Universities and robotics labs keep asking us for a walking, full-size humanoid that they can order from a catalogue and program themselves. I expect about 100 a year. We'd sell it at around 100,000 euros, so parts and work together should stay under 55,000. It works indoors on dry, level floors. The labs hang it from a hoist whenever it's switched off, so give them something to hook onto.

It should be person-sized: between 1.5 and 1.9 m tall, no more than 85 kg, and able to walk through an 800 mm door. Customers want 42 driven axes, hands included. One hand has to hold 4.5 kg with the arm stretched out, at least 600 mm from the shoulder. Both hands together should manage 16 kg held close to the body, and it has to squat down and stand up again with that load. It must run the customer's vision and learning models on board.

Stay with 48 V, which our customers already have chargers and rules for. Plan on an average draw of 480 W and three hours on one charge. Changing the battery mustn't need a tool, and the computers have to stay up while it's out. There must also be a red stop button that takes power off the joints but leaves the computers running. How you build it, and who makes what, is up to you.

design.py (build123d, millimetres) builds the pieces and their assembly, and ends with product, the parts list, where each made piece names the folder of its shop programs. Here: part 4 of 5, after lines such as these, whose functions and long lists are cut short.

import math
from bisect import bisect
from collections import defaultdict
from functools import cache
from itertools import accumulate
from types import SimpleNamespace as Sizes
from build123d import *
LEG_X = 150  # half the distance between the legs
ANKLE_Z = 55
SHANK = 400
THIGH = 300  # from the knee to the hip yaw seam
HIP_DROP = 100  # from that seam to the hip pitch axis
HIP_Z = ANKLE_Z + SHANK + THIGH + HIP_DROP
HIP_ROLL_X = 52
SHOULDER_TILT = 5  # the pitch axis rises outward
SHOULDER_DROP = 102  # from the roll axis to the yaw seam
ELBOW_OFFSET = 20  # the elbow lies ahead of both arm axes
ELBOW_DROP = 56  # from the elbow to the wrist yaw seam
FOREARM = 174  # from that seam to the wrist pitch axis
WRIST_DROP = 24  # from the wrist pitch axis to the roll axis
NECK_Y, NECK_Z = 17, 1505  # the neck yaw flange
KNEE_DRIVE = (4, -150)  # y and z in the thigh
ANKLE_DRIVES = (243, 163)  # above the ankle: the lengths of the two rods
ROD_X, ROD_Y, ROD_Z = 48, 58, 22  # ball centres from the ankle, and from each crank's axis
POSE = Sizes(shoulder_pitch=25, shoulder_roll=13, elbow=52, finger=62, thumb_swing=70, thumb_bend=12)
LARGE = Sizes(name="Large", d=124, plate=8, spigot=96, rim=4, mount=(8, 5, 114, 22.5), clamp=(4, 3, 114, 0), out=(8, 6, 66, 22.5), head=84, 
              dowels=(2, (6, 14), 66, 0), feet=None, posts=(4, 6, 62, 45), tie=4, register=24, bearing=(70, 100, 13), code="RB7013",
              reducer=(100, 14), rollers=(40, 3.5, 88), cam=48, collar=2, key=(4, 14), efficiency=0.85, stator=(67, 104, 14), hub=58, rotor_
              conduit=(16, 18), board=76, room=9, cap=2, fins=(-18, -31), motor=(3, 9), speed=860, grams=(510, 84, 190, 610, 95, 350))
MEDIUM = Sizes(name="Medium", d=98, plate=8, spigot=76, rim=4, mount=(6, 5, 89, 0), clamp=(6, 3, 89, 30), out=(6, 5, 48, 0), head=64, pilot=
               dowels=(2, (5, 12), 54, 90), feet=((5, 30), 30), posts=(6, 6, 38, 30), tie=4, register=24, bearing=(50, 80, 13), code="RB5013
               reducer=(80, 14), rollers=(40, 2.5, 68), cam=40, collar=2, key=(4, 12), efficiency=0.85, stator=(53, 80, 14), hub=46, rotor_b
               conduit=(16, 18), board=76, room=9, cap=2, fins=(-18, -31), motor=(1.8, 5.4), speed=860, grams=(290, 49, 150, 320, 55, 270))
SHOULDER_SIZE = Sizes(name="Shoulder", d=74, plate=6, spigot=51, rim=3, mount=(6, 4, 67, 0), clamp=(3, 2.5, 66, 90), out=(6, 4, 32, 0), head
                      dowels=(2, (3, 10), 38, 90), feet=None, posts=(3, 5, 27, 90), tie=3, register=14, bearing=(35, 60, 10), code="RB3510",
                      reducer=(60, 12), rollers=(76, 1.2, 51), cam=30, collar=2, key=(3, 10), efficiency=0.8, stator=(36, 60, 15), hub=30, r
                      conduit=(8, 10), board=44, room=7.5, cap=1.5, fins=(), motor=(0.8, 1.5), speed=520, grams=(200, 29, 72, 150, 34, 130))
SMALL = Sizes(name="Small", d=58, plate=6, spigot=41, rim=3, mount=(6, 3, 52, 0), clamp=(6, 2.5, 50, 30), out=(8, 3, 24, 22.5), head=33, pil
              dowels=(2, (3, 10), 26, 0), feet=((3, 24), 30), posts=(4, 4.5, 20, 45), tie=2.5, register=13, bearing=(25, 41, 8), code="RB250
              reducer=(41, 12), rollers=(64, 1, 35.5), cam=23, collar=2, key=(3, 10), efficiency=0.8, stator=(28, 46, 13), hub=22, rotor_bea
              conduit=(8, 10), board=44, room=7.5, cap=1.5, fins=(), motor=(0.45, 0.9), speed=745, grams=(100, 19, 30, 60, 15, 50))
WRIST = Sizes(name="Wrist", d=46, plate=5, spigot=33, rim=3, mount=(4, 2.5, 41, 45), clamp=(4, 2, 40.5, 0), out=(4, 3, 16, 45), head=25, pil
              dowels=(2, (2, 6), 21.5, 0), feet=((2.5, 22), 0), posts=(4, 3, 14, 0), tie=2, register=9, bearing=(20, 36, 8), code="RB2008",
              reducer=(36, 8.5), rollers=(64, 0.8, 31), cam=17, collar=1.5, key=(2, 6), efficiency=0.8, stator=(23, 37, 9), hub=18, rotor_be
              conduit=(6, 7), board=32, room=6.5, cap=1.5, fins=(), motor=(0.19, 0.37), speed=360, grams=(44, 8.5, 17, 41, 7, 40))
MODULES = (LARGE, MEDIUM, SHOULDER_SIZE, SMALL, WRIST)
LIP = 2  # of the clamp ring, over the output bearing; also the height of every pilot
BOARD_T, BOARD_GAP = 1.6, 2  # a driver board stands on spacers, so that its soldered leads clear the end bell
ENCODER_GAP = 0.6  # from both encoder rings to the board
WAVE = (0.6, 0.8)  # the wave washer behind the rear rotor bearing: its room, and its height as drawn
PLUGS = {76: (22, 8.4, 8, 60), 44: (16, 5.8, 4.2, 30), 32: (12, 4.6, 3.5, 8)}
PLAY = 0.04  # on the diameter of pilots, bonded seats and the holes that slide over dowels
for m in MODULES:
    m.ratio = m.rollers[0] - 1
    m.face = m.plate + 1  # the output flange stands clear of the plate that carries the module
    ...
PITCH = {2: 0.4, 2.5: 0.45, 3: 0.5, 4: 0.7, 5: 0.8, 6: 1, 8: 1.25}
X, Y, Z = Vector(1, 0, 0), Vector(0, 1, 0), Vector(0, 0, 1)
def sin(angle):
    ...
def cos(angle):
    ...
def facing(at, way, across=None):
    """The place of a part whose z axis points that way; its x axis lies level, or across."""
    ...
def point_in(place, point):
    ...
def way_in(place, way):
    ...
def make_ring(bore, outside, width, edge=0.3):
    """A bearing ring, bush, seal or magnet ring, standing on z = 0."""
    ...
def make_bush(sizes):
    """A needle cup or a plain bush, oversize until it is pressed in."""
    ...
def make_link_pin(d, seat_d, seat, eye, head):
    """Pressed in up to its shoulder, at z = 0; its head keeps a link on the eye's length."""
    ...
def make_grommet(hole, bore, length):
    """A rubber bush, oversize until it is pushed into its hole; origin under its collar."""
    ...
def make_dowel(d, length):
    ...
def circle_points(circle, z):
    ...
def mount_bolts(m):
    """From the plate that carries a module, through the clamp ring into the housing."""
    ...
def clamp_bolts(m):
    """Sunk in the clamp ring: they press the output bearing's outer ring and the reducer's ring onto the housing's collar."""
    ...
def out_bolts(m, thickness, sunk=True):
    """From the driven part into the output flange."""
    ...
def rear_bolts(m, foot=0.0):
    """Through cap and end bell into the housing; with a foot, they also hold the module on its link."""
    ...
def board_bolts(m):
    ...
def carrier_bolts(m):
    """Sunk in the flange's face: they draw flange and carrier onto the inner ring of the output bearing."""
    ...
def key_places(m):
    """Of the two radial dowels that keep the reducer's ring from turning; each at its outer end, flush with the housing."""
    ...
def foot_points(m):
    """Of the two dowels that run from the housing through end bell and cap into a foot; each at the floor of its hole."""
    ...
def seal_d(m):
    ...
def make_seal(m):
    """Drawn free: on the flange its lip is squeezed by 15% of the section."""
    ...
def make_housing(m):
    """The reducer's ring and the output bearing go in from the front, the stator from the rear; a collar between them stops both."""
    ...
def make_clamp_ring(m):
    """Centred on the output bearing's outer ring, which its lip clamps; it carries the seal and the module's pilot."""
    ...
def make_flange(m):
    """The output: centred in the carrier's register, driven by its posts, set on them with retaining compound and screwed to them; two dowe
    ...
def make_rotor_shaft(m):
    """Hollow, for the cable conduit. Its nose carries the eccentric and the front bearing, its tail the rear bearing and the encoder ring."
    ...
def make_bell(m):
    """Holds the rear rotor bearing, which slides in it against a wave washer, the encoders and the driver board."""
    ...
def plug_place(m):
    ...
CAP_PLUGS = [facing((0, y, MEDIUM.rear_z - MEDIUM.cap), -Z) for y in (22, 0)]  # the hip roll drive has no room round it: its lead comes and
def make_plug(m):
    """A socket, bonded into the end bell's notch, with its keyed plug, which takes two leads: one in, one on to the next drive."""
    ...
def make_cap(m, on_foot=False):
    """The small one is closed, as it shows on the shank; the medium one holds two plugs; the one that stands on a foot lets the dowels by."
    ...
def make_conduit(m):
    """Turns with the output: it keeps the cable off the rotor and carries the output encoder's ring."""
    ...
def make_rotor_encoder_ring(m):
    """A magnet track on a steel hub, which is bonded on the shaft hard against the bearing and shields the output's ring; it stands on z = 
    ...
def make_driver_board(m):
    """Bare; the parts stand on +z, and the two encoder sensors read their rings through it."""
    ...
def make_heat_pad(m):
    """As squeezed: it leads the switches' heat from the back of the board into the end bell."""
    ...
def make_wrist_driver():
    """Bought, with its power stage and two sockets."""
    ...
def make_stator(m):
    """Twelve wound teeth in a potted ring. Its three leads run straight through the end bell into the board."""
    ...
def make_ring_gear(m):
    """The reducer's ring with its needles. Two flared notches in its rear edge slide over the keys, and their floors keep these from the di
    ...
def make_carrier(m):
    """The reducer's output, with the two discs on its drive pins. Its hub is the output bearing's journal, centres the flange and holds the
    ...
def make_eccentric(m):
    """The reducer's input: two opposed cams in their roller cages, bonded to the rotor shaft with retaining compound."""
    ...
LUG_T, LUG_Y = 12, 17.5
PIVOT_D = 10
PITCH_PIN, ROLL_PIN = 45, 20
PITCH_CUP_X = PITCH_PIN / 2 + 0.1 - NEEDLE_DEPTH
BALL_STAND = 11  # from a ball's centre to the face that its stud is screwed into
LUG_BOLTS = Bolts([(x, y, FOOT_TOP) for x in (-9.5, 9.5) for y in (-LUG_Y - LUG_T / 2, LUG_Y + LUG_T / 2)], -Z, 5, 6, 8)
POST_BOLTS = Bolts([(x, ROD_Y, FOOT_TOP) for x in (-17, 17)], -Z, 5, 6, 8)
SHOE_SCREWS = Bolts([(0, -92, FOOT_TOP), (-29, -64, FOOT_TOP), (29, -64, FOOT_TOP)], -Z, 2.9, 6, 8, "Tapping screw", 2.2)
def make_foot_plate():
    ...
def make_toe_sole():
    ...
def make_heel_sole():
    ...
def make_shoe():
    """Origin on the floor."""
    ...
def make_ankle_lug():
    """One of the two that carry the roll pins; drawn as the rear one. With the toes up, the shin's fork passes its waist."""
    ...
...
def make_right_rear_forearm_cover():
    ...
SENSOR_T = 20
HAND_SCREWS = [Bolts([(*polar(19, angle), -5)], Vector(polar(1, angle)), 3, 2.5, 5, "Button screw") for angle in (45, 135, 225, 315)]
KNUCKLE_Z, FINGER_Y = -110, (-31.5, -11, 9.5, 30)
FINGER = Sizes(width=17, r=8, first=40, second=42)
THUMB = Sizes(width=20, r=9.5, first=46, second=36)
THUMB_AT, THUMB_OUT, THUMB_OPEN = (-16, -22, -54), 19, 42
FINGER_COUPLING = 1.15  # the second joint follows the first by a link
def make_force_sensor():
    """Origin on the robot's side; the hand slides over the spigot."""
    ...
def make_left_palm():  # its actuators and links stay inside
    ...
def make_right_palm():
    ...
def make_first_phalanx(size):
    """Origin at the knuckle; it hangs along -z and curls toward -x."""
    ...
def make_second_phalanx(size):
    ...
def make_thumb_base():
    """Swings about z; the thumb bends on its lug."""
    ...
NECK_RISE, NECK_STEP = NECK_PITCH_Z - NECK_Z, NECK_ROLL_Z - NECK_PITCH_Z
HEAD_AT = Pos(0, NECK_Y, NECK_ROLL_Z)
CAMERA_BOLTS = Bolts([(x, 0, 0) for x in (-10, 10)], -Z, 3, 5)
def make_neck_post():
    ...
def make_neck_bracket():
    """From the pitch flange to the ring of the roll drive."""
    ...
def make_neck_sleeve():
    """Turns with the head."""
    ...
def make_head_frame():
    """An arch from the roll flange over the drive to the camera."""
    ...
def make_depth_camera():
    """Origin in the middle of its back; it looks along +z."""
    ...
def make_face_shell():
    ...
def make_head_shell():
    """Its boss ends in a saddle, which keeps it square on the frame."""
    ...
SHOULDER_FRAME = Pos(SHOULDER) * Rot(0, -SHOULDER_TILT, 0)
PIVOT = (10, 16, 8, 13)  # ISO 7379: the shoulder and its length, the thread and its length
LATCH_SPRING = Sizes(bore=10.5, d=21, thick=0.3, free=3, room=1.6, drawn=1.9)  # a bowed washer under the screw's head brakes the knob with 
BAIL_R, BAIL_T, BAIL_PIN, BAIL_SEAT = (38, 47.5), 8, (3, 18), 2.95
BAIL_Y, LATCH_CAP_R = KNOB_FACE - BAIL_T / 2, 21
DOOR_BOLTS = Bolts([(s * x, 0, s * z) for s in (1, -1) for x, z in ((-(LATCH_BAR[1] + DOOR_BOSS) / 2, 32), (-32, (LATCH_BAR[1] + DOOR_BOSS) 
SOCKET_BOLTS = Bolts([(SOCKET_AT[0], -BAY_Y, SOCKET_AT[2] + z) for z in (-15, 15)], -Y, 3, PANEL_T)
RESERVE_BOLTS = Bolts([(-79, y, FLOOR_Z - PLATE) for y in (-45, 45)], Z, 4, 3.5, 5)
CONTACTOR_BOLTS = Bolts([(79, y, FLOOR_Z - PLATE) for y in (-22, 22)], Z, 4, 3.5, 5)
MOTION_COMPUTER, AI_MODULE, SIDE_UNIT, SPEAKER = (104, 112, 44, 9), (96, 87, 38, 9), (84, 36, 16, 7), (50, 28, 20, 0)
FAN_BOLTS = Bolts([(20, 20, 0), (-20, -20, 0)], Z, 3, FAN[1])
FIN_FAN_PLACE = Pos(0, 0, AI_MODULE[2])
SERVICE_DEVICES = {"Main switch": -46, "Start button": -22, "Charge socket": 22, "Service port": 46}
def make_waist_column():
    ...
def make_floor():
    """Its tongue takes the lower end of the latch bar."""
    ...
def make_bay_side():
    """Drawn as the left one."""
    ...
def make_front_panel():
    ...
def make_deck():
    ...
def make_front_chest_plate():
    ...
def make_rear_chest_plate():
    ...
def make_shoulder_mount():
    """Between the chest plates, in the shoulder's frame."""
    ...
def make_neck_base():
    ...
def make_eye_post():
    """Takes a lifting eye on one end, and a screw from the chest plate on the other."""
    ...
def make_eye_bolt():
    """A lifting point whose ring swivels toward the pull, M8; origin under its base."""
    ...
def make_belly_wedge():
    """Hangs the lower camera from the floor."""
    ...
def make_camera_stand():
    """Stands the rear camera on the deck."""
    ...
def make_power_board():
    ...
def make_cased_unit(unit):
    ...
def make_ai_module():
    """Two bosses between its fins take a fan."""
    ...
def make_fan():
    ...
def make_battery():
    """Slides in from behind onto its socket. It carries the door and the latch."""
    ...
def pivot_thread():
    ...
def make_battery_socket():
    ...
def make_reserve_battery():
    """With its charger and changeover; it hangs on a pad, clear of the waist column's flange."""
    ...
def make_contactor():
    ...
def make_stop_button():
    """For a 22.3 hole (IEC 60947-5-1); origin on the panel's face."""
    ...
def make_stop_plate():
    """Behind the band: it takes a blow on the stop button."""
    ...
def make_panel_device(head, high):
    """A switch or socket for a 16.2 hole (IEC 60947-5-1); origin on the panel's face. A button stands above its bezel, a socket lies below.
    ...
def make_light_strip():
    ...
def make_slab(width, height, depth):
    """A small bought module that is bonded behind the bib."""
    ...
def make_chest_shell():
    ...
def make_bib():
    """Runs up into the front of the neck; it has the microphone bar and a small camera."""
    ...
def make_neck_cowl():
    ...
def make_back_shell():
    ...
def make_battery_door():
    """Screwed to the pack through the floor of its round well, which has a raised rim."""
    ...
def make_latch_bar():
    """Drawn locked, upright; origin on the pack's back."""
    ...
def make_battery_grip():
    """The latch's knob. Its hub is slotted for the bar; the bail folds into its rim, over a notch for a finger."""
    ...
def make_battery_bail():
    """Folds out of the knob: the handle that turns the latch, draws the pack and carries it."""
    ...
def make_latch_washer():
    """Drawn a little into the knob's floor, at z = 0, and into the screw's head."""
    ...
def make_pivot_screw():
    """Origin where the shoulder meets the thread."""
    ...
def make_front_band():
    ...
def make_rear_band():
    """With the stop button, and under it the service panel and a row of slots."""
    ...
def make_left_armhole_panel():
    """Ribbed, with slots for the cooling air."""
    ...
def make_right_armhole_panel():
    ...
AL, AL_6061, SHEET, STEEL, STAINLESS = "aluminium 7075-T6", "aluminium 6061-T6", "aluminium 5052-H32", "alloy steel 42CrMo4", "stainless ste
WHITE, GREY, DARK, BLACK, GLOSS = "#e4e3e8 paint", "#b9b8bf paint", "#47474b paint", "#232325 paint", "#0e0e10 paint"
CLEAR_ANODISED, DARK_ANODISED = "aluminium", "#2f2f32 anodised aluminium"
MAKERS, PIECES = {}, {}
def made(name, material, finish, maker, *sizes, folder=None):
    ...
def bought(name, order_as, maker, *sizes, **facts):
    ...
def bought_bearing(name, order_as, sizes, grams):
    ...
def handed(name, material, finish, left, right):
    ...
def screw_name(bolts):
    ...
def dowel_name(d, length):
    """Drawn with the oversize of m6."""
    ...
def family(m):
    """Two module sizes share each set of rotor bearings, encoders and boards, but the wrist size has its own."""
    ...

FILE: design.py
for m in MODULES:
    stator_g, magnet_g, ring_g, carrier_g, eccentric_g, bearing_g = m.grams
    outside = DARK_ANODISED if m is not SMALL else CLEAR_ANODISED
    journal, rated, peak = m.rotor_bearing[0], *(round(torque * m.ratio * m.efficiency) for torque in m.motor)
    motor = f"frameless brushless motor {m.stator[1]} x {m.stator[2]}, 48 V, {m.motor[0]} N m rated, {m.motor[1]} N m peak"
    reducer = f"hollow cycloidal reducer set {m.reducer[0]} x {m.reducer[1]}, {m.rollers[0]} needles of {m.rollers[1]}, {m.ratio}:1, {rated} N m rated, {peak} N m peak"
    m.gears = [f"{m.name} {part}" for part in ("ring gear", "cycloid carrier", "eccentric")]
    made(f"{m.name} housing", AL, outside, make_housing, m)
    made(f"{m.name} clamp ring", AL, outside, make_clamp_ring, m)
    made(f"{m.name} output flange", AL, CLEAR_ANODISED, make_flange, m)
    made(f"{m.name} rotor shaft", STAINLESS, "stainless steel", make_rotor_shaft, m)
    made(f"{m.name} end bell", AL_6061, outside, make_bell, m)
    made(f"{m.name} rear cap", SHEET, outside, make_cap, m)
    if m.feet:
        made(f"{m.name} foot cap", SHEET, outside, make_cap, m, True)
    made(f"{m.name} conduit", "stainless steel 304", "stainless steel", make_conduit, m)
    bought(f"{m.name} stator", motor, make_stator, m, material="steel", finish="copper", grams=stator_g)
    bought(f"{m.name} magnet ring", motor, make_ring, m.hub, m.stator[0] - 1, m.stator[2], material="steel", finish="nickel", grams=magnet_g)
    for gear, maker, grams in zip(m.gears, (make_ring_gear, make_carrier, make_eccentric), (ring_g, carrier_g, eccentric_g)):
        bought(gear, reducer, maker, m, material="steel", finish="steel", grams=grams)
    PIECES[m.gears[1]]["threads"] = carrier_bolts(m).threads()
    bought_bearing(f"{m.name} output bearing", f"crossed roller bearing {m.code}, " + " x ".join(map(str, m.bearing)), m.bearing, bearing_g)
    bought(f"{m.name} shaft seal", f"lip seal {m.head} x {seal_d(m)} x {LIP}", make_seal, m, material="rubber NBR", finish="black rubber")
for m in (MEDIUM, SMALL, WRIST):
    journal, outside, _ = m.rotor_bearing
    bought_bearing(f"{family(m)} rotor bearing", f"sealed ball bearing {6700 + {10: 0, 15: 2, 25: 5}[journal]} C3, " + " x ".join(map(str, m.rotor_bearing)), m.rotor_bearing, journal * 0.27)
    bought(f"{family(m)} wave washer", f"wave spring washer for a bearing of {outside}, 1.2 free", make_ring, outside - 2.4, outside - 0.2, WAVE[1], 0,
           material="spring steel", finish="steel", grams=outside / 100, flexible=True)
    bought(f"{family(m)} rotor encoder ring", f"magnetic encoder ring on a steel hub, {journal} x {journal + 8}", make_rotor_encoder_ring, m, material="steel", finish="blackened steel")
    bought(f"{family(m)} output encoder ring", f"magnetic encoder ring {m.conduit[1]} x {journal + 0.6}", make_ring, m.conduit[1] + PLAY, journal + 0.6, 1.5, 0.15, material="steel", finish="blackened steel")
    bought(f"{family(m)} plug", f"keyed plug and socket for power and CAN, 60 V {PLUGS[m.board][3]} A", make_plug, m, material="PA6", finish="black plastic")
for m in (MEDIUM, SMALL):
    bought(f"{family(m)} heat pad", "thermal gap pad 2.5 thick, 3 W/mK, cut to shape", make_heat_pad, m, material="silicone rubber", finish="grey rubber")
bought("Driver spacer", "spacer 2.2 x 4 x 2", make_ring, 2.2, 4, BOARD_GAP, 0.1, material="PA6", finish="white plastic")
made("Leg driver board", "FR4", "green", make_driver_board, MEDIUM)
made("Arm driver board", "FR4", "green", make_driver_board, SMALL)
bought("Wrist driver board", "round servo driver with two encoder inputs, 48 V 5 A, CAN", make_wrist_driver, material="FR4", finish="green plastic", grams=7)

made("Foot plate", AL, DARK_ANODISED, make_foot_plate)
made("Toe sole", "rubber NR", "black rubber", make_toe_sole)
made("Heel sole", "rubber NR", "black rubber", make_heel_sole)
made("Shoe", "PA12", BLACK, make_shoe)
made("Ankle lug", AL, DARK_ANODISED, make_ankle_lug)
made("Heel post", AL, DARK_ANODISED, make_heel_post)
made("Ankle cross", STEEL, "blackened steel", make_ankle_cross)
made("Ankle crank", AL, DARK_ANODISED, make_ankle_crank)
made("Long rod", AL, DARK_ANODISED, make_long_rod)
made("Short rod", AL, DARK_ANODISED, make_short_rod)
bought("Ball stud", "ball joint 14 with M8 stud, 40 degrees", make_ball_stud, material="steel", finish="blackened steel",
       threads=[{"male": True, "d": 8, "pitch": 1.25, "from": [0, 0, BALL_STAND], "to": [0, 0, BALL_STAND + 10]}])
bought("Ball socket", "ball joint 14 with M8 stud, 40 degrees", make_ball_socket, material="steel", finish="blackened steel")
bought("Ankle needle bearing", "drawn cup needle bearing with a closed end, BK1010", make_needle_cup, material="steel", finish="steel", grams=4)
bought("Ankle pitch pin", "hardened and ground pin ISO 8734, 10 x 45", make_dowel, PIVOT_D, PITCH_PIN, material="steel", finish="steel")
bought("Ankle roll pin", "hardened and ground pin ISO 8734, 10 x 20", make_dowel, PIVOT_D, ROLL_PIN, material="steel", finish="steel")
handed("shank", AL, "#d5d5da paint", make_left_shank, make_right_shank)
made("Shin cover", "PC-ABS", WHITE, make_shin_cover)
bought_bearing("Knee bearing", "tapered roller bearing 32004, 20 x 42 x 15", KNEE_BEARING, 97)
bought("Knee seal", "Nilos sealing ring for a 32004", make_ring, *KNEE_SEAL, 0, material="steel", finish="zinc steel")
bought("Knee shim", "shim ring DIN 988, 20 x 28, picked from 0.1 to 1.2", make_ring, *KNEE_SHIM, 0, material="steel", finish="steel")
bought("Knee circlip", "circlip DIN 471, 14 x 1", make_circlip, material="spring steel", finish="blackened steel", flexible=True)
bought("Knee bush", "PTFE-lined steel plain bearing ISO 3547, 14 x 16 x 8", make_bush, KNEE_BUSH, material="steel", finish="steel")
made("Knee axle", STEEL, "blackened steel", make_knee_axle)
made("Knee spacer", STAINLESS, "stainless steel", make_knee_spacer)
made("Bearing spacer", STAINLESS, "stainless steel", make_bearing_spacer)
made("Knee hub", AL_6061, DARK_ANODISED, make_knee_hub)
made("Knee pin", STEEL, "blackened steel", make_knee_pin, *KNEE_PIN)
made("Knee link", STEEL, "blackened steel", make_knee_link)
made("Knee crank", STEEL, "blackened steel", make_knee_crank)
bought("Fork pin", "ISO2338 {}x{}".format(*FORK_PIN), make_dowel, *FORK_PIN)
bought("Cable clip", "adhesive cable clip 5", make_cable_clip, material="PA6", finish="black plastic")
bought("Hip grommet", "cable grommet 24 x 16", make_grommet, MEDIUM.pilot, 16, HIP_FOOT - 3, material="rubber NBR", finish="black rubber")
handed("thigh frame", AL, CLEAR_ANODISED, make_left_thigh_frame, make_right_thigh_frame)
handed("outer fork", AL, CLEAR_ANODISED, make_left_outer_fork, make_right_outer_fork)
made("Inner fork", AL, CLEAR_ANODISED, make_inner_fork)
handed("inner thigh cover", "PA12", WHITE, make_left_inner_thigh_cover, make_right_inner_thigh_cover)
handed("outer thigh cover", "PA12", WHITE, make_left_outer_thigh_cover, make_right_outer_thigh_cover)
made("Knee drive cap", "PA12", GREY, make_knee_drive_cap)
made("Hip bracket", AL, DARK_ANODISED, make_hip_bracket)
handed("hip cover", "PA12", WHITE, make_left_hip_cover, make_right_hip_cover)
made("Hip rim", "PA12", DARK, make_hip_rim)
made("Hip yoke", AL, DARK_ANODISED, make_hip_yoke)
made("Yoke arm", AL, DARK_ANODISED, make_yoke_arm)
bought_bearing("Yoke bearing", "BEARING 6805", IDLER, 22)
made("Pelvis frame", AL, DARK_ANODISED, make_pelvis_frame)
made("Pelvis shelf", AL, DARK_ANODISED, make_pelvis_shelf)
made("Pelvis plate", AL, DARK_ANODISED, make_pelvis_plate)
bought("Inertial unit", "inertial measurement unit, 48 V 0.5 W, CAN", make_imu, material="aluminium", finish="#c2571c paint", grams=35, threads=IMU_BOLTS.threads())
made("Front pelvis cover", "PA12", DARK, make_front_pelvis_cover)
made("Rear pelvis cover", "PA12", DARK, make_rear_pelvis_cover)

made("Shoulder bracket", AL, DARK_ANODISED, make_shoulder_bracket)
made("Shoulder fork", AL, CLEAR_ANODISED, make_shoulder_fork)
bought("Slot grommet", "grommet strip for a slot of 7", make_slot_grommet, material="rubber NBR", finish="black rubber")
bought("Arm coupler", "round keyed plug and socket 14 for power and CAN, 60 V 20 A", make_arm_coupler, material="PA6", finish="black plastic")
bought("Wrist coupler", "angled keyed plug and socket 8.5 for power and CAN, 60 V, with a 7 A fuse", make_wrist_coupler, material="PA6", finish="black plastic")
made("Front shoulder cover", "PA12", WHITE, make_front_shoulder_cover)
made("Rear shoulder cover", "PA12", WHITE, make_rear_shoulder_cover)
made("Front shoulder cap", "PA12", WHITE, make_trim_cap, SHOULDER_CAP_R[0])
made("Rear shoulder cap", "PA12", BLACK, make_trim_cap, SHOULDER_CAP_R[1])
made("Elbow cap", "PA12", DARK, make_trim_cap, ELBOW_CAP_R)
made("Wrist cap", "PA12", DARK, make_trim_cap, WRIST_CAP_R)
made("Arm ring", "PA12", BLACK, make_arm_ring)
handed("upper arm frame", AL, CLEAR_ANODISED, make_left_upper_arm_frame, make_right_upper_arm_frame)
handed("front arm cover", "PA12", WHITE, make_left_front_arm_cover, make_right_front_arm_cover)
handed("rear arm cover", "PA12", WHITE, make_left_rear_arm_cover, make_right_rear_arm_cover)
handed("elbow bracket", AL, CLEAR_ANODISED, make_left_elbow_bracket, make_right_elbow_bracket)
handed("inner elbow cover", "PA12", WHITE, make_left_inner_elbow_cover, make_right_inner_elbow_cover)
handed("outer elbow cover", "PA12", WHITE, make_left_outer_elbow_cover, make_right_outer_elbow_cover)
made("Forearm frame", AL, DARK_ANODISED, make_forearm_frame)
handed("front forearm cover", "PA12", WHITE, make_left_front_forearm_cover, make_right_front_forearm_cover)
handed("rear forearm cover", "PA12", WHITE, make_left_rear_forearm_cover, make_right_rear_forearm_cover)
made("Wrist strap", AL, DARK_ANODISED, make_wrist_strap)
made("Wrist crank", STEEL, "blackened steel", make_wrist_crank)
made("Wrist lever", STEEL, "blackened steel", make_wrist_lever)
made("Wrist link", AL, DARK_ANODISED, make_wrist_link)
handed("wrist gimbal", AL, DARK_ANODISED, make_left_wrist_gimbal, make_right_wrist_gimbal)
made("Hand yoke", AL, CLEAR_ANODISED, make_hand_yoke)
made("Wrist guard", "PA12", WHITE, make_wrist_guard)
bought("Lever bush", "polymer plain bearing 14 x 16 x 5", make_bush, WRIST_BUSH, material="acetal", finish="grey plastic")
bought("Gimbal bush", "polymer plain bearing 6 x 8 x 6", make_bush, STRAP_BUSH, material="acetal", finish="grey plastic")
bought("Gimbal pin", "ISO2338 6x12", make_dowel, 6, 12)
bought("Link bush", "PTFE-lined steel plain bearing ISO 3547, 7 x 9 x 4", make_bush, LINK_BUSH, material="steel", finish="steel")
made("Link pin", STEEL, "blackened steel", make_link_pin, *LINK_PIN)
bought("Force sensor", "six-axis force sensor 50 x 20, 48 V 2 W, CAN", make_force_sensor, material="aluminium", finish="#85858a paint", grams=110,
       threads=SENSOR_BOLTS.moved(Pos(0, 0, -CUFF_Z[0])).threads() + [t for screws in HAND_SCREWS for t in screws.moved(Pos(0, 0, -SENSOR_T)).threads()])
HAND = "five-finger hand with six lead screw actuators and coupling links, 48 V 1 A, CAN"
bought("Left palm", HAND, make_left_palm, material="aluminium", finish=WHITE, grams=385)
bought("Right palm", HAND, make_right_palm, material="aluminium", finish=WHITE, grams=385)
bought("Finger root", HAND, make_first_phalanx, FINGER, material="aluminium", finish=BLACK, grams=15)
bought("Finger tip", HAND, make_second_phalanx, FINGER, material="aluminium", finish=BLACK, grams=10)
bought("Thumb base", HAND, make_thumb_base, material="aluminium", finish=DARK, grams=14)
bought("Thumb root", HAND, make_first_phalanx, THUMB, material="aluminium", finish=DARK, grams=28)
bought("Thumb tip", HAND, make_second_phalanx, THUMB, material="aluminium", finish=BLACK, grams=13)

made("Neck post", AL, DARK_ANODISED, make_neck_post)
made("Neck bracket", AL, DARK_ANODISED, make_neck_bracket)
made("Neck sleeve", "PA12", BLACK, make_neck_sleeve)
made("Head frame", AL_6061, DARK_ANODISED, make_head_frame)
made("Face shell", "PA12", GLOSS, make_face_shell)
made("Head shell", "PA12", WHITE, make_head_shell)
bought("Depth camera", "structured-light depth camera 90 x 25 x 25, USB 5 V 3 W", make_depth_camera, material="aluminium", finish="#1b1c20 plastic", grams=97, threads=CAMERA_BOLTS.threads())
made("Waist column", AL, DARK_ANODISED, make_waist_column)
made("Torso floor", AL_6061, CLEAR_ANODISED, make_floor)
made("Bay side", AL_6061, CLEAR_ANODISED, make_bay_side)
made("Front panel", SHEET, CLEAR_ANODISED, make_front_panel)
made("Torso deck", AL_6061, CLEAR_ANODISED, make_deck)
made("Front chest plate", AL_6061, CLEAR_ANODISED, make_front_chest_plate)
made("Rear chest plate", AL_6061, CLEAR_ANODISED, make_rear_chest_plate)
made("Shoulder mount", AL, DARK_ANODISED, make_shoulder_mount)
made("Neck base", AL_6061, CLEAR_ANODISED, make_neck_base)
made("Eye post", STEEL, "blackened steel", make_eye_post)
bought("Lifting eye", "swivelling lifting point M8 x 13, base 24, rated for 200 kg in any direction", make_eye_bolt, material="steel", finish="blackened steel", threads=[{"male": True, "d": 8, "pitch": 1.25, "from": [0, 0, 0], "to": [0, 0, -13]}])
made("Belly wedge", "PA12", BLACK, make_belly_wedge)
made("Camera stand", "PA12", BLACK, make_camera_stand)
made("Power board", "FR4", "green", make_power_board)
bought("Board spacer", "spacer 3.2 x 6 x 5", make_ring, 3.2, 6, 5, 0.2, material="brass", finish="brass")
bought("Motion computer", "fanless computer, 4.7 GHz, 16 GB, EtherCAT and CAN, 24 V 45 W", make_cased_unit, MOTION_COMPUTER, material="aluminium", finish="#30343a paint", grams=750)
bought("AI module", "275 TOPS module on its carrier, with heat sink, 24 V 50 W", make_ai_module, material="aluminium", finish="#30343a paint", grams=620,
       threads=FAN_BOLTS.moved(FIN_FAN_PLACE).threads())
bought("Converter", "DC-DC converter 48 V to 24 V 300 W", make_cased_unit, SIDE_UNIT, material="aluminium", finish="aluminium", grams=140)
bought("Brake chopper", "shunt regulator with its resistor, 57 V, 2 ohms, 800 J", make_cased_unit, SIDE_UNIT, material="aluminium", finish="aluminium", grams=130)
bought("Speaker", "boxed loudspeaker with sound card, USB 5 V 3 W", make_cased_unit, SPEAKER, material="ABS", finish="black plastic", grams=45)
bought("Fan", "fan 50 x 15, 24 V 2 W", make_fan, material="PBT", finish="black plastic", grams=27)
bought("Main battery", "lithium battery pack 48 V 40 Ah, 13 x 8 cells 21700 of 5 Ah and 15 A, with protection board, thermistor, 100 A fuse, and a logic output and a charge input fused at 10 A", make_battery,
       material="aluminium", finish="#2b4f8a paint", grams=9300, threads=DOOR_BOLTS.threads() + pivot_thread().threads())
bought("Battery socket", "blind-mate battery connector 60 V 120 A, with two 15 A contacts", make_battery_socket, material="PBT", finish="#d9a514 plastic", grams=25, threads=SOCKET_BOLTS.threads())
bought("Reserve battery", "lithium battery pack 48 V 3 Ah with protection board, thermistor, 10 A fuse, 1 A charger and changeover", make_reserve_battery,
       material="ABS", finish="#2b4f8a plastic", grams=760, threads=RESERVE_BOLTS.threads())
bought("Contactor", "DC contactor 60 V 150 A, 48 V coil", make_contactor, material="PBT", finish="black plastic", grams=150, threads=CONTACTOR_BOLTS.threads())
bought("Stop button", "emergency stop switch 22 mm, two normally closed contacts, 60 V 2 A", make_stop_button, material="PA6", finish="#d8202a plastic", grams=35,
       threads=[{"male": True, "d": 22, "pitch": 1, "from": [0, 0, 0], "to": [0, 0, -12]}])
bought("Stop button nut", "panel nut M22 x 1", make_ring, 22, 28, 4, material="PA6", finish="black plastic", threads=[{"male": False, "d": 22, "pitch": 1, "from": [0, 0, 0], "to": [0, 0, 4]}])
for device, order_as, head, high in zip(SERVICE_DEVICES, ("latching push switch 16 mm, 60 V 1 A", "push button 16 mm, 60 V 3 A", "keyed charge socket 16 mm, 60 V 10 A", "Ethernet socket 16 mm"),
                                        (13, 13, 12, 12), (3, 3, -5, -5)):
    bought(device, order_as, make_panel_device, head, high, material="PA6", finish="black plastic", grams=10, threads=[{"male": True, "d": 16, "pitch": 1, "from": [0, 0, 0], "to": [0, 0, -9]}])
bought("Panel nut", "panel nut M16 x 1", make_ring, 16, 20, 3, material="PA6", finish="black plastic", threads=[{"male": False, "d": 16, "pitch": 1, "from": [0, 0, 0], "to": [0, 0, 3]}])
made("Stop plate", SHEET, CLEAR_ANODISED, make_stop_plate)
bought("Light strip", "LED light bar 70 mm, 24 V 0.5 W", make_light_strip, material="acrylic", finish="#45d0d0 plastic", grams=4)
bought("Microphone bar", "array of four microphones, USB 5 V 0.3 W", make_slab, 84, 12, 4, material="FR4", finish="black plastic", grams=6)
bought("Chest camera", "720p camera module, USB 5 V 0.6 W", make_slab, 12, 12, 7, material="FR4", finish="black plastic", grams=3)
made("Chest shell", "PC-ABS", WHITE, make_chest_shell)
made("Bib", "PA12", DARK, make_bib)
made("Neck cowl", "PA12", DARK, make_neck_cowl)
made("Back shell", "PC-ABS", WHITE, make_back_shell)
made("Battery door", "PA12", WHITE, make_battery_door)
made("Battery grip", "PA12", DARK, make_battery_grip)
made("Battery bail", "PA12", DARK, make_battery_bail)
made("Latch cap", "PA12", DARK, make_trim_cap, LATCH_CAP_R)
made("Latch bar", STEEL, "blackened steel", make_latch_bar)
bought("Bail pin", "ISO2338 {}x{}".format(*BAIL_PIN), make_dowel, *BAIL_PIN)
bought("Latch washer", "curved spring washer {bore} x {d} x {thick}, {free} free".format(**vars(LATCH_SPRING)), make_latch_washer,
       material="spring steel", finish="steel", grams=0.6, flexible=True)
bought("Latch screw", "shoulder screw ISO 7379, 10 x 16, M8", make_pivot_screw, material="steel", finish="blackened steel",
       threads=[{"male": True, "d": PIVOT[2], "pitch": PITCH[PIVOT[2]], "from": [0, 0, 0], "to": [0, 0, -PIVOT[3]]}])
made("Front band", "PA12", DARK, make_front_band)
made("Rear band", "PA12", DARK, make_rear_band)
handed("armhole panel", "PA12", BLACK, make_left_armhole_panel, make_right_armhole_panel)


# ---------------------------------------------------------------- putting it together
PLACES, BODIES = defaultdict(list), defaultdict(list, pelvis=[])
JOINS, JOINTS, STOPS, LOOPS, COUPLES, DRIVES, CABLES, ORDER, TOOLS = ([] for _ in range(9))
FLAT, ACROSS = Rot(0, 180, 0), Rot(0, 0, 180)  # what makes the mirror image of a piece that is symmetric in z, or in y

LINKS = {"pelvis": Pos(), "torso": Pos(), "yoke": Pos(HIP_ROLL_X, 0, HIP_Z), "hip": Pos(LEG_X, 0, HIP_Z), "neck": Pos(0, NECK_Y, NECK_Z), "head": HEAD_AT}
LINKS["neck bracket"] = LINKS["neck"] * Pos(0, 0, NECK_RISE)
LINKS["thigh"] = LINKS["hip"] * Pos(0, 0, -HIP_DROP)
LINKS["shank"] = LINKS["thigh"] * Pos(0, 0, -THIGH)
LINKS["shoulder"] = SHOULDER_FRAME * Rot(POSE.shoulder_pitch, 0, 0)
LINKS["shoulder fork"] = LINKS["shoulder"] * Rot(0, SHOULDER_TILT - POSE.shoulder_roll, 0)
LINKS["upper arm"] = LINKS["shoulder fork"] * Pos(0, 0, -SHOULDER_DROP)
LINKS["elbow"] = LINKS["upper arm"] * Pos(ELBOW_AT) * Rot(-POSE.elbow, 0, 0)
LINKS["forearm"] = LINKS["elbow"] * Pos(0, ELBOW_OFFSET, -ELBOW_DROP)
LINKS["gimbal"] = LINKS["forearm"] * Pos(0, 0, -FOREARM)
LINKS["hand"] = LINKS["gimbal"] * Pos(0, 0, -WRIST_DROP)


class Stage:
    """A sub-assembly. All is given for the left side, in the frame of one link; on the right (side -1) it is mirrored."""

    def __init__(self, name, side=0, frame=Pos(), body="pelvis"):
        self.side, self.steps = side, []
        self.name = self.sided(name)
        self.on(frame, body)

    def sided(self, name):
        shared = not self.side or name in ("pelvis", "torso")
        return name if shared else f"{'left' if self.side > 0 else 'right'} {name}"

    def on(self, frame, body):
        self.frame, self.body = frame, body
        return self

    def mirror(self, vector):
        return Vector(-vector.X if self.side < 0 else vector.X, vector.Y, vector.Z)

    def point(self, point):
        return [round(v, 3) for v in self.mirror(point_in(self.frame, point))]

    def way(self, way):
        return [round(v, 6) for v in self.mirror(way_in(self.frame, way))]

    def axis(self, way):
        """Mirrored so that the same angle gives the mirrored movement."""
        return [v * (self.side or 1) for v in self.way(way)]

    def copy(self, piece, place=Pos(), body=None, turn=Pos()):
        place = self.frame * place
        if piece not in PIECES:
            piece = f"{'Left' if self.side > 0 else 'Right'} {piece}"
        if self.side < 0:
            place = Location(Plane(self.mirror(place.position), x_dir=-self.mirror(way_in(place, X)), z_dir=self.mirror(way_in(place, Z)))) * turn
        PLACES[piece].append(place)
        name = f"{piece}-{len(PLACES[piece])}"
        BODIES[self.sided(body or self.body)].append(name)
        return name

    def step(self, copies, way=None, travel=0):
        self.steps.append({"put": copies, **({"from": self.way(way), "travel": travel} if way else {})})

    def fit(self, piece, way=None, travel=0, place=Pos(), body=None, turn=Pos(), **joins):
        """One copy, put on from that way; joins names what it is pressed or glued to."""
        name = self.copy(piece, place, body, turn)
        self.step([name], way, travel)
        JOINS.extend([name, other, how] for how, other in joins.items())
        return name

    def screw(self, *sets, body=None):
        for bolts in sets:
            names = [self.copy(screw_name(bolts), facing(p + bolts.way * bolts.grip, bolts.way), body) for p in bolts.points]
            self.step(names, bolts.way, bolts.length + (bolts.sink if bolts.sink < 100 else 130) + 1)

    def dowels(self, size, points, way, into):
        """Pressed in from that way, down to the points."""
        names = [self.copy(dowel_name(*size), facing(p, way)) for p in points]
        self.step(names, way, size[1] + 5)
        JOINS.extend([name, into, "press"] for name in names)

    def by_way_of(self, *moves):
        """The last step comes in by several moves, given from its place outward."""
        self.steps[-1] = {"put": self.steps[-1]["put"], "path": [list(move) for move in moves]}

    def take(self, stage, way=None, travel=0):
        ORDER.append({"group": stage.name, "steps": stage.steps})
        self.step(["@" + stage.name], way, travel)

    def bearing(self, name, place, way, travel, shaft, housing, bodies):
        inner, outer = (self.copy(f"{name} {ring} ring", place, body) for ring, body in zip(("inner", "outer"), bodies))
        self.step([inner, outer], way, travel)
        JOINS.extend([ring, seat, "press"] for ring, seat in ((inner, shaft), (outer, housing)) if seat)
        return inner, outer

    def hinge(self, name, on, moves, at, axis, span=None, pose=0, **more):
        joint = {"name": self.sided(name), "type": "hinge", "on": self.sided(on), "moves": self.sided(moves), "at": self.point(at), "axis": self.axis(axis), **more}
        JOINTS.append({**joint, "range": [end - pose for end in span]} if span else joint)

    def loop(self, first, second, at, axis=None):
        LOOPS.append({"between": [self.sided(first), self.sided(second)], "at": self.point(at), **({"axis": self.axis(axis)} if axis else {"type": "ball"})})

    def drive(self, joint, motor, m, factor=1.0, **more):
        rated, peak = (round(torque * m.ratio * m.efficiency * factor, 1) for torque in m.motor)
        DRIVES.append({"joint": self.sided(joint), "by": motor, "rated": rated, "peak": peak, "speed": m.speed, "brake": False, **more})


def module(name, side, m, fixed, fixed_body, moving, moving_body, axis=Z):
    """One joint module. fixed and moving are its place as the housing's link and as the flange's link have it; axis is the joint's, in that frame."""
    rotor_body, kit, port = f"{name} rotor", family(m), Rot(0, 0, PORTS.get(name, 0))
    stage, rotor, width = Stage(f"{name} drive", side, fixed, fixed_body), Stage(f"{name} rotor set", side, fixed, rotor_body), m.rotor_bearing[2]
    housing = stage.fit(f"{m.name} housing")
    for place in key_places(m):
        stage.fit(dowel_name(*m.key), -way_in(place, Z), 20, place, press=housing)
    ring, carrier = stage.copy(m.gears[0]), stage.on(moving, moving_body).copy(m.gears[1])
    stage.step([ring, carrier], Z, 40)
    stage.on(fixed, fixed_body).bearing(f"{m.name} output bearing", Pos(0, 0, m.gear_z), Z, 25, carrier, None, (moving_body, fixed_body))
    clamp = stage.fit(f"{m.name} clamp ring", Z, 12)
    stage.screw(clamp_bolts(m))
    stage.fit(f"{m.name} shaft seal", Z, 10, press=clamp)
    flange = stage.on(moving, moving_body).fit(f"{m.name} output flange", Z, 15, glue=carrier)
    stage.screw(carrier_bolts(m))
    stage.dowels(m.dowels[1], circle_points(m.dowels, m.face - m.dowels[1][1] / 2), Z, flange)
    stator = stage.on(fixed, fixed_body).fit(f"{m.name} stator", -Z, 30, port * Pos(0, 0, m.bell_z + 1), glue=housing)
    shaft = rotor.fit(f"{m.name} rotor shaft")
    magnet = rotor.fit(f"{m.name} magnet ring", -Z, 30, Pos(0, 0, m.bell_z + 1), glue=shaft)
    eccentric = rotor.fit(m.gears[2], Z, 20, glue=shaft)
    _, front = rotor.bearing(f"{kit} rotor bearing", Pos(0, 0, m.disc_z), Z, 8, shaft, None, (rotor_body, moving_body))
    rotor.bearing(f"{kit} rotor bearing", Pos(0, 0, m.bell_z - width), -Z, 10, shaft, None, (rotor_body, fixed_body))
    stage.take(rotor, -Z, 50)
    JOINS.append([front, carrier, "glue"])
    stage.fit(f"{kit} wave washer", -Z, 12, Pos(0, 0, m.bell_z - width - WAVE[0]))
    bell = stage.fit(f"{m.name} end bell", -Z, 20, port)
    if name in ON_A_FOOT:
        stage.dowels(m.feet[0], foot_points(m), -Z, housing)
    if name in PORTS:
        stage.fit(f"{kit} plug", way_in(port, Y), 10, port * plug_place(m), glue=bell)
    encoders = Pos(0, 0, m.board_z + ENCODER_GAP)
    stage.fit(f"{kit} rotor encoder ring", -Z, 25, encoders, rotor_body, glue=shaft)
    conduit = stage.fit(f"{m.name} conduit", -Z, 90, encoders, moving_body, glue=flange)
    stage.fit(f"{kit} output encoder ring", -Z, 20, encoders, moving_body, glue=conduit)
    stage.step([stage.copy("Driver spacer", port * Pos(p - Z * BOARD_GAP)) for p in board_bolts(m).points], -Z, 15)
    if m is not WRIST:
        stage.fit(f"{kit} heat pad", -Z, 15, port * Pos(0, 0, m.board_z), glue=bell)
    stage.fit(f"{kit} driver board", -Z, 15, port * Pos(0, 0, m.board_z) * FLAT)
    stage.screw(board_bolts(m).moved(port))
    stage.hinge(rotor_body, fixed_body, rotor_body, (0, 0, 0), axis)
    COUPLES.append({"follows": stage.sided(rotor_body), "drive": stage.sided(name), "between": [eccentric, carrier], "unit": True,
                    "ratio": m.ratio * (1 if name in HOUSING_MOVES else -1)})
    stage.motor, stage.housing, stage.m, stage.port = [stator, magnet], housing, m, port
    stage.fixed, stage.moving = (fixed, fixed_body), (moving, moving_body)
    if name not in ON_A_FOOT:
        cap = stage.fit(f"{m.name} rear cap", -Z, 10)
        stage.screw(rear_bolts(m))
        for place in CAP_PLUGS * (name not in PORTS):
            stage.fit(f"{kit} plug", -Z, 10, place, glue=cap)
    DRIVE_AT[stage.sided(name)] = stage
    return stage


HOUSING_MOVES = ("hip pitch", "hip yaw", "shoulder yaw", "wrist yaw")  # these are held by their flange
ON_A_FOOT = ("waist", "hip yaw", "shoulder yaw", "wrist yaw", "neck yaw")  # these stand on their rear cap
PORTS = {"waist": 0, "hip pitch": 0, "hip yaw": 0, "knee crank": 90, "outer ankle crank": 180, "inner ankle crank": 180, "shoulder pitch": 180, "shoulder roll": 0,
         "shoulder yaw": 0, "elbow": 0, "wrist yaw": 180, "wrist crank": 90, "wrist roll": 180, "neck yaw": 180, "neck pitch": 180, "neck roll": 90}  # how each plug is turned
DRIVE_AT = {}


def hang(stage, drive, travel=90):
    """A module goes into its plate from behind, and is screwed from the front."""
    saved = stage.frame, stage.body
    stage.on(*drive.fixed).take(drive, -Z, travel)
    stage.screw(mount_bolts(drive.m))
    stage.on(*saved)


def stand(stage, drive, foot):
    """A module stands on its cap; its two dowels enter the link's foot."""
    saved = stage.frame, stage.body
    stage.on(*drive.fixed).fit(f"{drive.m.name} foot cap", Z, 10)
    stage.take(drive, Z, 15)
    stage.screw(rear_bolts(drive.m, foot))
    stage.on(*saved)


def build_shank(side, frame):
    """The shank with its two drives, the foot and the rods."""
    ankle = frame * Pos(0, 0, -SHANK)
    foot = Stage("foot", side, ankle, "foot")
    plate = foot.fit("Foot plate")
    foot.fit("Shoe", Z, 60, Pos(0, 0, -ANKLE_Z))
    foot.screw(SHOE_SCREWS)
    foot.fit("Heel post", Z, 70)
    foot.screw(POST_BOLTS)
    stage = Stage("shank", side, frame, "shank")
    shank = stage.fit("shank")
    pin = stage.fit("Knee pin", X, 45, facing((KNEE_HALF, *KNEE_LEVER), X), press=shank)
    rings = []
    for s in (1, -1):
        rings.append(stage.bearing("Knee bearing", facing(X * s * (KNEE_HALF - KNEE_BEARING[2]), X * s), X * s, 20, None, shank, ("thigh", "shank"))[0])
        if s > 0:
            stage.fit("Bearing spacer", -X, 35, facing((0, 0, 0), X), "thigh")
            stage.fit("Knee shim", -X, 35, facing(X * (KNEE_BEARING[2] - KNEE_HALF), X), "thigh")
    stage.on(ankle, "shank")
    stage.fit("Ankle needle bearing", -X, 15, facing(X * -PITCH_CUP_X, -X), press=shank)
    cross = stage.fit("Ankle cross", -Z, 30, body="ankle cross")
    stage.fit("Ankle pitch pin", X, 55, facing(X * -PITCH_PIN / 2, X), "ankle cross", press=cross)
    stage.fit("Ankle needle bearing", X, 15, facing(X * PITCH_CUP_X, X), press=shank)
    stage.on(ankle, "foot")
    for turn, way in ((Pos(), Y), (ACROSS, -Y)):
        lug = stage.fit("Ankle lug", way, 30, turn)
        stage.fit("Ankle roll pin", way, 30, facing(way * 5.5, way), "ankle cross", press=cross)
        stage.fit("Ankle needle bearing", way, 15, facing(way * LUG_Y, way), press=lug)
    stage.take(foot, -Z, 80)
    stage.screw(LUG_BOLTS)
    for sole in ("Toe sole", "Heel sole"):
        stage.fit(sole, -Z, 10, Pos(0, 0, -ANKLE_Z), glue=plate)
    stage.hinge("ankle pitch", "shank", "ankle cross", (0, 0, 0), X, (-70, 30))
    stage.hinge("ankle roll", "ankle cross", "foot", (0, 0, 0), Y, (-30, 30))
    motors = []
    for s, which, length, place, piece in zip((1, -1), ("outer", "inner"), ANKLE_DRIVES, ANKLE_PLACES, ("Long rod", "Short rod")):
        crank, link = f"{which} ankle crank", f"{which} ankle rod"
        turned_out = frame * facing(place.position, X * s, Vector(0, sin(CRANK_ANGLE), -cos(CRANK_ANGLE)) * s)
        drive = module(crank, side, SMALL, frame * place, "shank", turned_out, crank, Z * s)
        hang(stage, drive)
        stage.on(turned_out, crank).fit("Ankle crank", Z, 10)
        stage.screw(out_bolts(SMALL, CRANK_T))
        low = Vector(s * ROD_X, ROD_Y, ROD_Z)
        rods = Stage(link, side, ankle, link)
        bar = rods.fit(piece, place=Pos(low))
        for at, body in ((low, "foot"), (low + Z * length, crank)):
            socket = rods.copy("Ball socket", facing(at, -X * s))
            rods.step([socket, rods.copy("Ball stud", facing(at, -X * s), body)], X * s, 35)
            JOINS.append([socket, bar, "press"])
        stage.on(ankle, "shank").take(rods, X * s, 30)
        stage.hinge(crank, "shank", crank, (0, 0, length), X)
        JOINTS.append({"name": stage.sided(link), "type": "ball", "on": stage.sided(crank), "moves": stage.sided(link), "at": stage.point(low + Z * length), "axis": stage.way(Z)})
        stage.loop(link, "foot", low)
        motors.append(drive.motor)
    # Both motors share each axis. The rods give 2 times one drive's torque in pitch and 1.65 in roll; the controller allows less
    stage.drive("ankle pitch", motors[0], SMALL, 4 / 3, **{"with": stage.sided("ankle roll")})
    stage.drive("ankle roll", motors[1], SMALL, 2 / 3, speed=460, **{"with": stage.sided("ankle pitch")})
    stage.on(frame, "shank").fit("Shin cover", -Y, 60)
    stage.screw(*SHIN_SCREWS)
    return stage, pin, rings


def build_leg(side):
    """From the yoke down; the roll drive is in the pelvis."""
    yoke, hip, thigh, knee = (LINKS[name] for name in ("yoke", "hip", "thigh", "shank"))
    stage = Stage("leg", side, thigh, "thigh")
    frame = stage.fit("thigh frame")
    yaw = module("hip yaw", side, MEDIUM, thigh * HIP_YAW_PLACE, "thigh", thigh * HIP_YAW_PLACE, "hip")
    stand(stage, yaw, THIGH_FOOT)
    turned_out = thigh * facing(KNEE_PLACE.position, X, Vector(0, KNEE_LEVER[1], -KNEE_LEVER[0]))
    bend = module("knee crank", side, LARGE, thigh * KNEE_PLACE, "thigh", turned_out, "knee crank")
    hang(stage, bend)
    crank = stage.on(turned_out, "knee crank").fit("Knee crank", Z, 12)
    stage.screw(out_bolts(LARGE, KNEE_CRANK_T))
    lower, knee_pin, rings = build_shank(side, knee)
    stage.on(knee, "thigh").take(lower, -Z, 60)
    pin, middle = Vector(0, *KNEE_LEVER), sum(LINK_X) / 2
    eyes, link = (pin, pin + Vector(0, *KNEE_SPAN)), Stage("knee link", side, knee, "knee link")
    bar = link.fit("Knee link", place=Pos(pin + X * middle))
    for at in eyes:
        link.fit("Knee bush", X, 15, facing(at + X * LINK_X[0], X), press=bar)
    stage.take(link, X, 30)
    for at, body, holder in zip(eyes, ("shank", "knee crank"), (knee_pin, crank)):
        stage.fit("Knee circlip", X, 10, facing(at + X * CIRCLIP_X, X), body, snap=holder)
    stage.on(thigh, "thigh").fit("Fork pin", X, 25, facing(FORK_PIN_AT, -X), press=frame)
    for s, piece, bolts, turn in ((1, "outer fork", OUTER_FORK_BOLTS, Pos()), (-1, "Inner fork", INNER_FORK_BOLTS, ACROSS)):
        for ring, x in (("Knee seal", KNEE_HALF), ("Knee spacer", 0), ("Knee shim", FORK_IN - KNEE_SHIM[2])):
            stage.on(knee, "thigh").fit(ring, X * s, 20, facing(X * s * x, X * s))
        fork = stage.on(thigh, "thigh").fit(piece, X * s, 20, turn=turn)
        stage.screw(bolts)
    stage.fit("Cable clip", Y, 30, facing(CLIP_AT, CLIP_WAY, X), turn=ACROSS, glue=fork)
    axle = stage.on(knee, "thigh").fit("Knee axle", X, 90, facing((0, 0, 0), X))
    JOINS.extend([ring, axle, "press"] for ring in rings)
    for s in (1, -1):
        stage.fit("Knee hub", X * s, 10, facing((0, 0, 0), X * s))
        stage.screw(HUB_SCREW.moved(facing((0, 0, 0), X * s)))
    stage.hinge("knee", "thigh", "shank", (0, 0, 0), X, (0, 137))
    stage.hinge("knee crank", "thigh", "knee crank", (0, *KNEE_SPAN), X)
    stage.hinge("knee link", "knee crank", "knee link", pin + Vector(middle, *KNEE_SPAN), X)
    stage.loop("knee link", "shank", pin + X * middle, X)
    stage.drive("knee", bend.motor, LARGE)  # through the parallelogram, 1:1; the controller allows the peak only from 35 to 115 degrees
    stage.on(thigh, "thigh").fit("outer thigh cover", X, 90)
    stage.fit("inner thigh cover", -X, 90)
    stage.screw(*THIGH_TIES)
    stage.fit("Knee drive cap", -X, 10, turn=Pos(0, 2 * KNEE_DRIVE[0], 0) * ACROSS)
    stage.screw(KNEE_CAP_SCREWS)
    bracket = stage.on(hip, "hip").fit("Hip bracket", Z, 20, turn=ACROSS)
    stage.fit("Hip grommet", Z, 15, Pos(0, 0, HIP_FOOT - HIP_DROP), press=bracket)
    stage.screw(hip_foot_bolts())
    pitch = module("hip pitch", side, LARGE, hip * HIP_PITCH_PLACE, "hip", yoke * YOKE_PITCH_PLACE, "yoke", -Z)
    hang(stage, pitch)
    cover = stage.fit("hip cover", X, 110)
    stage.screw(HIP_COVER_SCREWS)
    stage.fit("Hip rim", -X, 30, turn=ACROSS, glue=cover)
    stage.hinge("hip pitch", "yoke", "hip", (0, 0, 0), X, (-160, 120))
    stage.hinge("hip yaw", "hip", "thigh", (0, 0, -HIP_DROP), Z, (-60, 60))
    stage.drive("hip pitch", pitch.motor, LARGE)
    stage.drive("hip yaw", yaw.motor, MEDIUM)
    stage.on(yoke, "yoke").fit("Hip yoke", -X, 20, turn=FLAT)
    stage.screw(out_bolts(LARGE, YOKE_T).moved(YOKE_PITCH_PLACE))
    return stage

def build_hand(side, frame):
    """Bought."""
    stage = Stage("hand", side, frame, "hand")
    palm = stage.copy("palm")
    unit = [palm]

    def digit(name, root, on, carrier, piece, size, span, pose, torque):
        first = stage.on(root * Rot(0, pose, 0), name).copy(f"{piece} root", turn=ACROSS)
        stage.hinge(name, on, name, (0, 0, 0), Y, span, pose)
        DRIVES.append({"joint": stage.sided(name), "by": [carrier, first], "rated": torque / 2, "peak": torque, "speed": 200})
        second = stage.on(stage.frame * Pos(0, 0, -size.first) * Rot(0, pose * FINGER_COUPLING, 0), f"{name} tip").copy(f"{piece} tip", turn=ACROSS)
        stage.hinge(f"{name} tip", name, f"{name} tip", (0, 0, 0), Y)
        COUPLES.append({"follows": stage.sided(f"{name} tip"), "drive": stage.sided(name), "ratio": FINGER_COUPLING, "between": [second, first], "unit": True})
        unit.extend([first, second])

    for name, y in zip(("index finger", "middle finger", "ring finger", "little finger"), FINGER_Y):
        digit(name, frame * Pos(0, y, KNUCKLE_Z), "hand", palm, "Finger", FINGER, (0, 80), POSE.finger, 1.0)
    swung = frame * Pos(THUMB_AT) * Rot(0, 0, -90 - POSE.thumb_swing)
    base = stage.on(swung, "thumb base").copy("Thumb base", turn=ACROSS)
    stage.hinge("thumb swing", "hand", "thumb base", (0, 0, 0), -Z, (0, 85), POSE.thumb_swing)
    DRIVES.append({"joint": stage.sided("thumb swing"), "by": [palm, base], "rated": 0.5, "peak": 1.0, "speed": 200})
    digit("thumb", swung * Pos(THUMB_OUT, 0, 0) * Rot(0, -THUMB_OPEN, 0), "thumb base", base, "Thumb", THUMB, (0, 40), POSE.thumb_bend, 1.5)
    TOOLS.append({"on": palm, "at": stage.on(frame, "hand").point((-30, 0, -95)), "payload_kg": 4.5})  # at full reach; both arms together carry 16 kg close to the body
    return [*unit, base]


def build_forearm(side):
    forearm, gimbal, wrist = (LINKS[name] for name in ("forearm", "gimbal", "hand"))
    sensor = wrist * Pos(0, 0, CUFF_Z[0])
    cuff = Stage("cuff", side, wrist, "hand")
    yoke = cuff.fit("Hand yoke")
    cuff.on(sensor, "hand").fit("Force sensor", -Z, 10)
    cuff.on(wrist, "hand").screw(SENSOR_BOLTS)
    joint = Stage("wrist", side, gimbal, "gimbal")
    ring = joint.fit("wrist gimbal")
    joint.fit("Gimbal bush", -X, 12, facing(X * (STRAP_BUSH[2] - GIMBAL_HALF), -X), press=ring)
    roll = module("wrist roll", side, WRIST, wrist * WRIST_ROLL_PLACE, "gimbal", wrist * WRIST_ROLL_PLACE, "hand", -Z)
    hang(joint, roll)
    joint.on(wrist, "hand").take(cuff, Y, 70)
    joint.screw(out_bolts(WRIST, 5).moved(WRIST_ROLL_PLACE))
    joint.fit("Wrist cap", Y, 10, facing(Y * (WRIST_MOUNT_Y + WRIST.face + 5), Y), glue=yoke)
    guard = joint.fit("Wrist guard", -Y, 10)
    joint.screw(GUARD_SCREWS)
    joint.fit("Wrist cap", -Y, 10, facing(Y * (GUARD_Y - 3.3), -Y), glue=guard)
    joint.hinge("wrist roll", "gimbal", "hand", (0, 0, 0), -Y, (-95, 75))
    joint.drive("wrist roll", roll.motor, WRIST)
    stage = Stage("forearm", side, forearm, "forearm")
    frame = stage.fit("Forearm frame", turn=ACROSS)
    yaw = module("wrist yaw", side, WRIST, forearm * WRIST_YAW_PLACE, "forearm", forearm * WRIST_YAW_PLACE, "elbow")
    stand(stage, yaw, WRIST_FOOT)
    turned_out = forearm * facing(WRIST_PITCH_PLACE.position, X, way_in(LEVER_PLACE, Z))
    pitch = module("wrist crank", side, WRIST, forearm * WRIST_PITCH_PLACE, "forearm", turned_out, "wrist crank")
    hang(stage, pitch)
    stage.on(gimbal, "forearm").fit("Lever bush", X, 12, facing(X * WRIST_FORK, X), press=frame)
    stage.take(joint, -Z, 40)
    linkage, eye = Stage("wrist linkage", side, gimbal, "wrist link"), point_in(LEVER_PLACE, -Y * WRIST_CRANK)  # its pins are pressed on the bench
    link = linkage.fit("Wrist link", place=Pos(eye), turn=ACROSS)
    for z, piece, place, body, turn in ((0, "Wrist lever", gimbal * LEVER_PLACE, "gimbal", FLAT), (WRIST_SPAN, "Wrist crank", turned_out, "wrist crank", Pos())):
        linkage.fit("Link bush", X, 10, facing(eye + Vector(CRANK_X[1] + 0.1, 0, z), X), press=link)
        pin = linkage.fit("Link pin", X, 15, facing(eye + Vector(CRANK_X[1], 0, z), X), body)
        linkage.fit(piece, -X, 12, gimbal.inverse() * place, body, turn, press=pin)
    stage.on(gimbal * LEVER_PLACE, "gimbal").dowels(LEVER_PIN, [p - X * LEVER_PIN[1] / 2 for p in LEVER_PINS], X, ring)
    stage.on(gimbal, "forearm").take(linkage, X, 15)
    stage.on(turned_out, "wrist crank").screw(out_bolts(WRIST, CRANK_X[1] - CRANK_X[0]))
    stage.on(gimbal * LEVER_PLACE, "gimbal").screw(LEVER_BOLTS)
    stage.on(forearm, "forearm").dowels(STRAP_PIN, [p + X * STRAP_PIN[1] for p in STRAP_PINS], -X, frame)
    strap = stage.fit("Wrist strap", -X, 15, turn=ACROSS)
    stage.screw(STRAP_BOLTS)
    stage.on(gimbal, "forearm").fit("Gimbal pin", -X, 15, facing(X * STRAP_X[0], X), press=strap)
    eye += X * (CRANK_X[1] + LINK_PIN[3] / 2)
    stage.hinge("wrist pitch", "forearm", "gimbal", (0, 0, 0), X, WRIST_PITCH)
    stage.hinge("wrist crank", "forearm", "wrist crank", (0, 0, WRIST_SPAN), X)
    stage.hinge("wrist link", "wrist crank", "wrist link", eye + Z * WRIST_SPAN, X)
    stage.loop("wrist link", "gimbal", eye, X)
    stage.drive("wrist pitch", pitch.motor, WRIST)  # 1:1; the controller allows the peak only within 25 degrees of the middle
    stage.on(forearm, "forearm").fit("front forearm cover", -Y, 50)
    stage.fit("rear forearm cover", Y, 50)
    stage.screw(FOREARM_TIES)
    stage.hinge("wrist yaw", "elbow", "forearm", (0, 0, 0), Z, (-170, 170))
    stage.drive("wrist yaw", yaw.motor, WRIST)
    palm = sensor * Pos(0, 0, -SENSOR_T)
    stage.on(palm, "hand").step(build_hand(side, palm), -Z, 20)
    stage.screw(*HAND_SCREWS)
    return stage


def build_arm(stage, side):
    """The arm is built from the hand upward, and then hung on the shoulder."""
    bracket, fork, upper, elbow = (LINKS[name] for name in ("shoulder", "shoulder fork", "upper arm", "elbow"))
    lower = build_forearm(side)
    foot = lower.on(elbow, "elbow").fit("elbow bracket", Z, 20)
    lower.screw(out_bolts(WRIST, ELBOW_FOOT, False).moved(Pos(0, ELBOW_OFFSET, -ELBOW_DROP) * WRIST_YAW_PLACE))
    lower.fit("Wrist coupler", Z, 15, Pos(0, ELBOW_OFFSET, ELBOW_FOOT - ELBOW_DROP), glue=foot)
    arm = Stage("arm", side, upper, "upper arm")
    arm.fit("upper arm frame")
    yaw = module("shoulder yaw", side, SMALL, upper * ARM_YAW_PLACE, "upper arm", upper * ARM_YAW_PLACE, "shoulder fork")
    stand(arm, yaw, ARM_FOOT)
    bend = module("elbow", side, SMALL, upper * ELBOW_SEAT, "upper arm", elbow * ELBOW_PLACE, "elbow")
    hang(arm, bend)
    arm.fit("Arm ring", Z, 20, glue=yaw.housing)
    arm.fit("front arm cover", -Y, 70)
    arm.fit("rear arm cover", Y, 70)
    arm.screw(UPPER_ARM_TIES)
    arm.hinge("shoulder yaw", "shoulder fork", "upper arm", (0, 0, 0), Z, (-170, 170))
    arm.drive("shoulder yaw", yaw.motor, SMALL, speed=520)
    arm.on(elbow, "elbow").take(lower, X, 100)
    arm.screw(out_bolts(SMALL, ELBOW_PLATE[1] - ELBOW_FLANGE_X).moved(ELBOW_PLACE))
    covers = [arm.fit("outer elbow cover", X, 60), arm.fit("inner elbow cover", -X, 60)]
    arm.screw(ELBOW_SCREWS, ELBOW_TIES)
    for s, cover in zip((1, -1), covers):
        arm.fit("Elbow cap", X * s, 10, facing(X * s * 47.8, X * s), glue=cover)
    arm.hinge("elbow", "upper arm", "elbow", (0, 0, 0), X, (-150, 15), -POSE.elbow)
    arm.drive("elbow", bend.motor, SMALL, speed=520)
    foot = arm.on(fork, "shoulder fork").fit("Shoulder fork", Z, 20)
    arm.screw(out_bolts(SMALL, FORK_FOOT, False).moved(Pos(0, 0, -SHOULDER_DROP) * ARM_YAW_PLACE))
    arm.fit("Arm coupler", Z, 15, Pos(0, 0, FORK_FOOT - SHOULDER_DROP), glue=foot)
    neck = stage.on(bracket, "shoulder").fit("Shoulder bracket", X, 20, turn=FLAT)
    stage.screw(neck_bolts())
    stage.fit("Slot grommet", X, 70, turn=FLAT, glue=neck)
    stage.hinge("shoulder pitch", "torso", "shoulder", (0, 0, 0), X, (-170, 170), POSE.shoulder_pitch)
    stage.drive("shoulder pitch", DRIVE_AT[stage.sided("shoulder pitch")].motor, SHOULDER_SIZE)
    roll = module("shoulder roll", side, SHOULDER_SIZE, bracket * SHOULDER_ROLL_PLACE * Rot(0, 0, 90), "shoulder", fork * SHOULDER_ROLL_PLACE, "shoulder fork", -Z)
    hang(stage, roll)
    stage.hinge("shoulder roll", "shoulder", "shoulder fork", (0, 0, 0), -Y, (-15, 150), POSE.shoulder_roll)
    stage.drive("shoulder roll", roll.motor, SHOULDER_SIZE)
    stage.on(fork, "shoulder fork").take(arm, Y, 90)
    stage.screw(out_bolts(SHOULDER_SIZE, FORK_TAB).moved(SHOULDER_ROLL_PLACE))
    covers = [stage.fit("Front shoulder cover", -Y, 60), stage.fit("Rear shoulder cover", Y, 60)]
    stage.screw(SHOULDER_SCREWS, SHOULDER_TIES)
    for way, piece, cover in zip((-Y, Y), ("Front shoulder cap", "Rear shoulder cap"), covers):
        stage.fit(piece, way, 10, facing(way * 47.8, way), glue=cover)
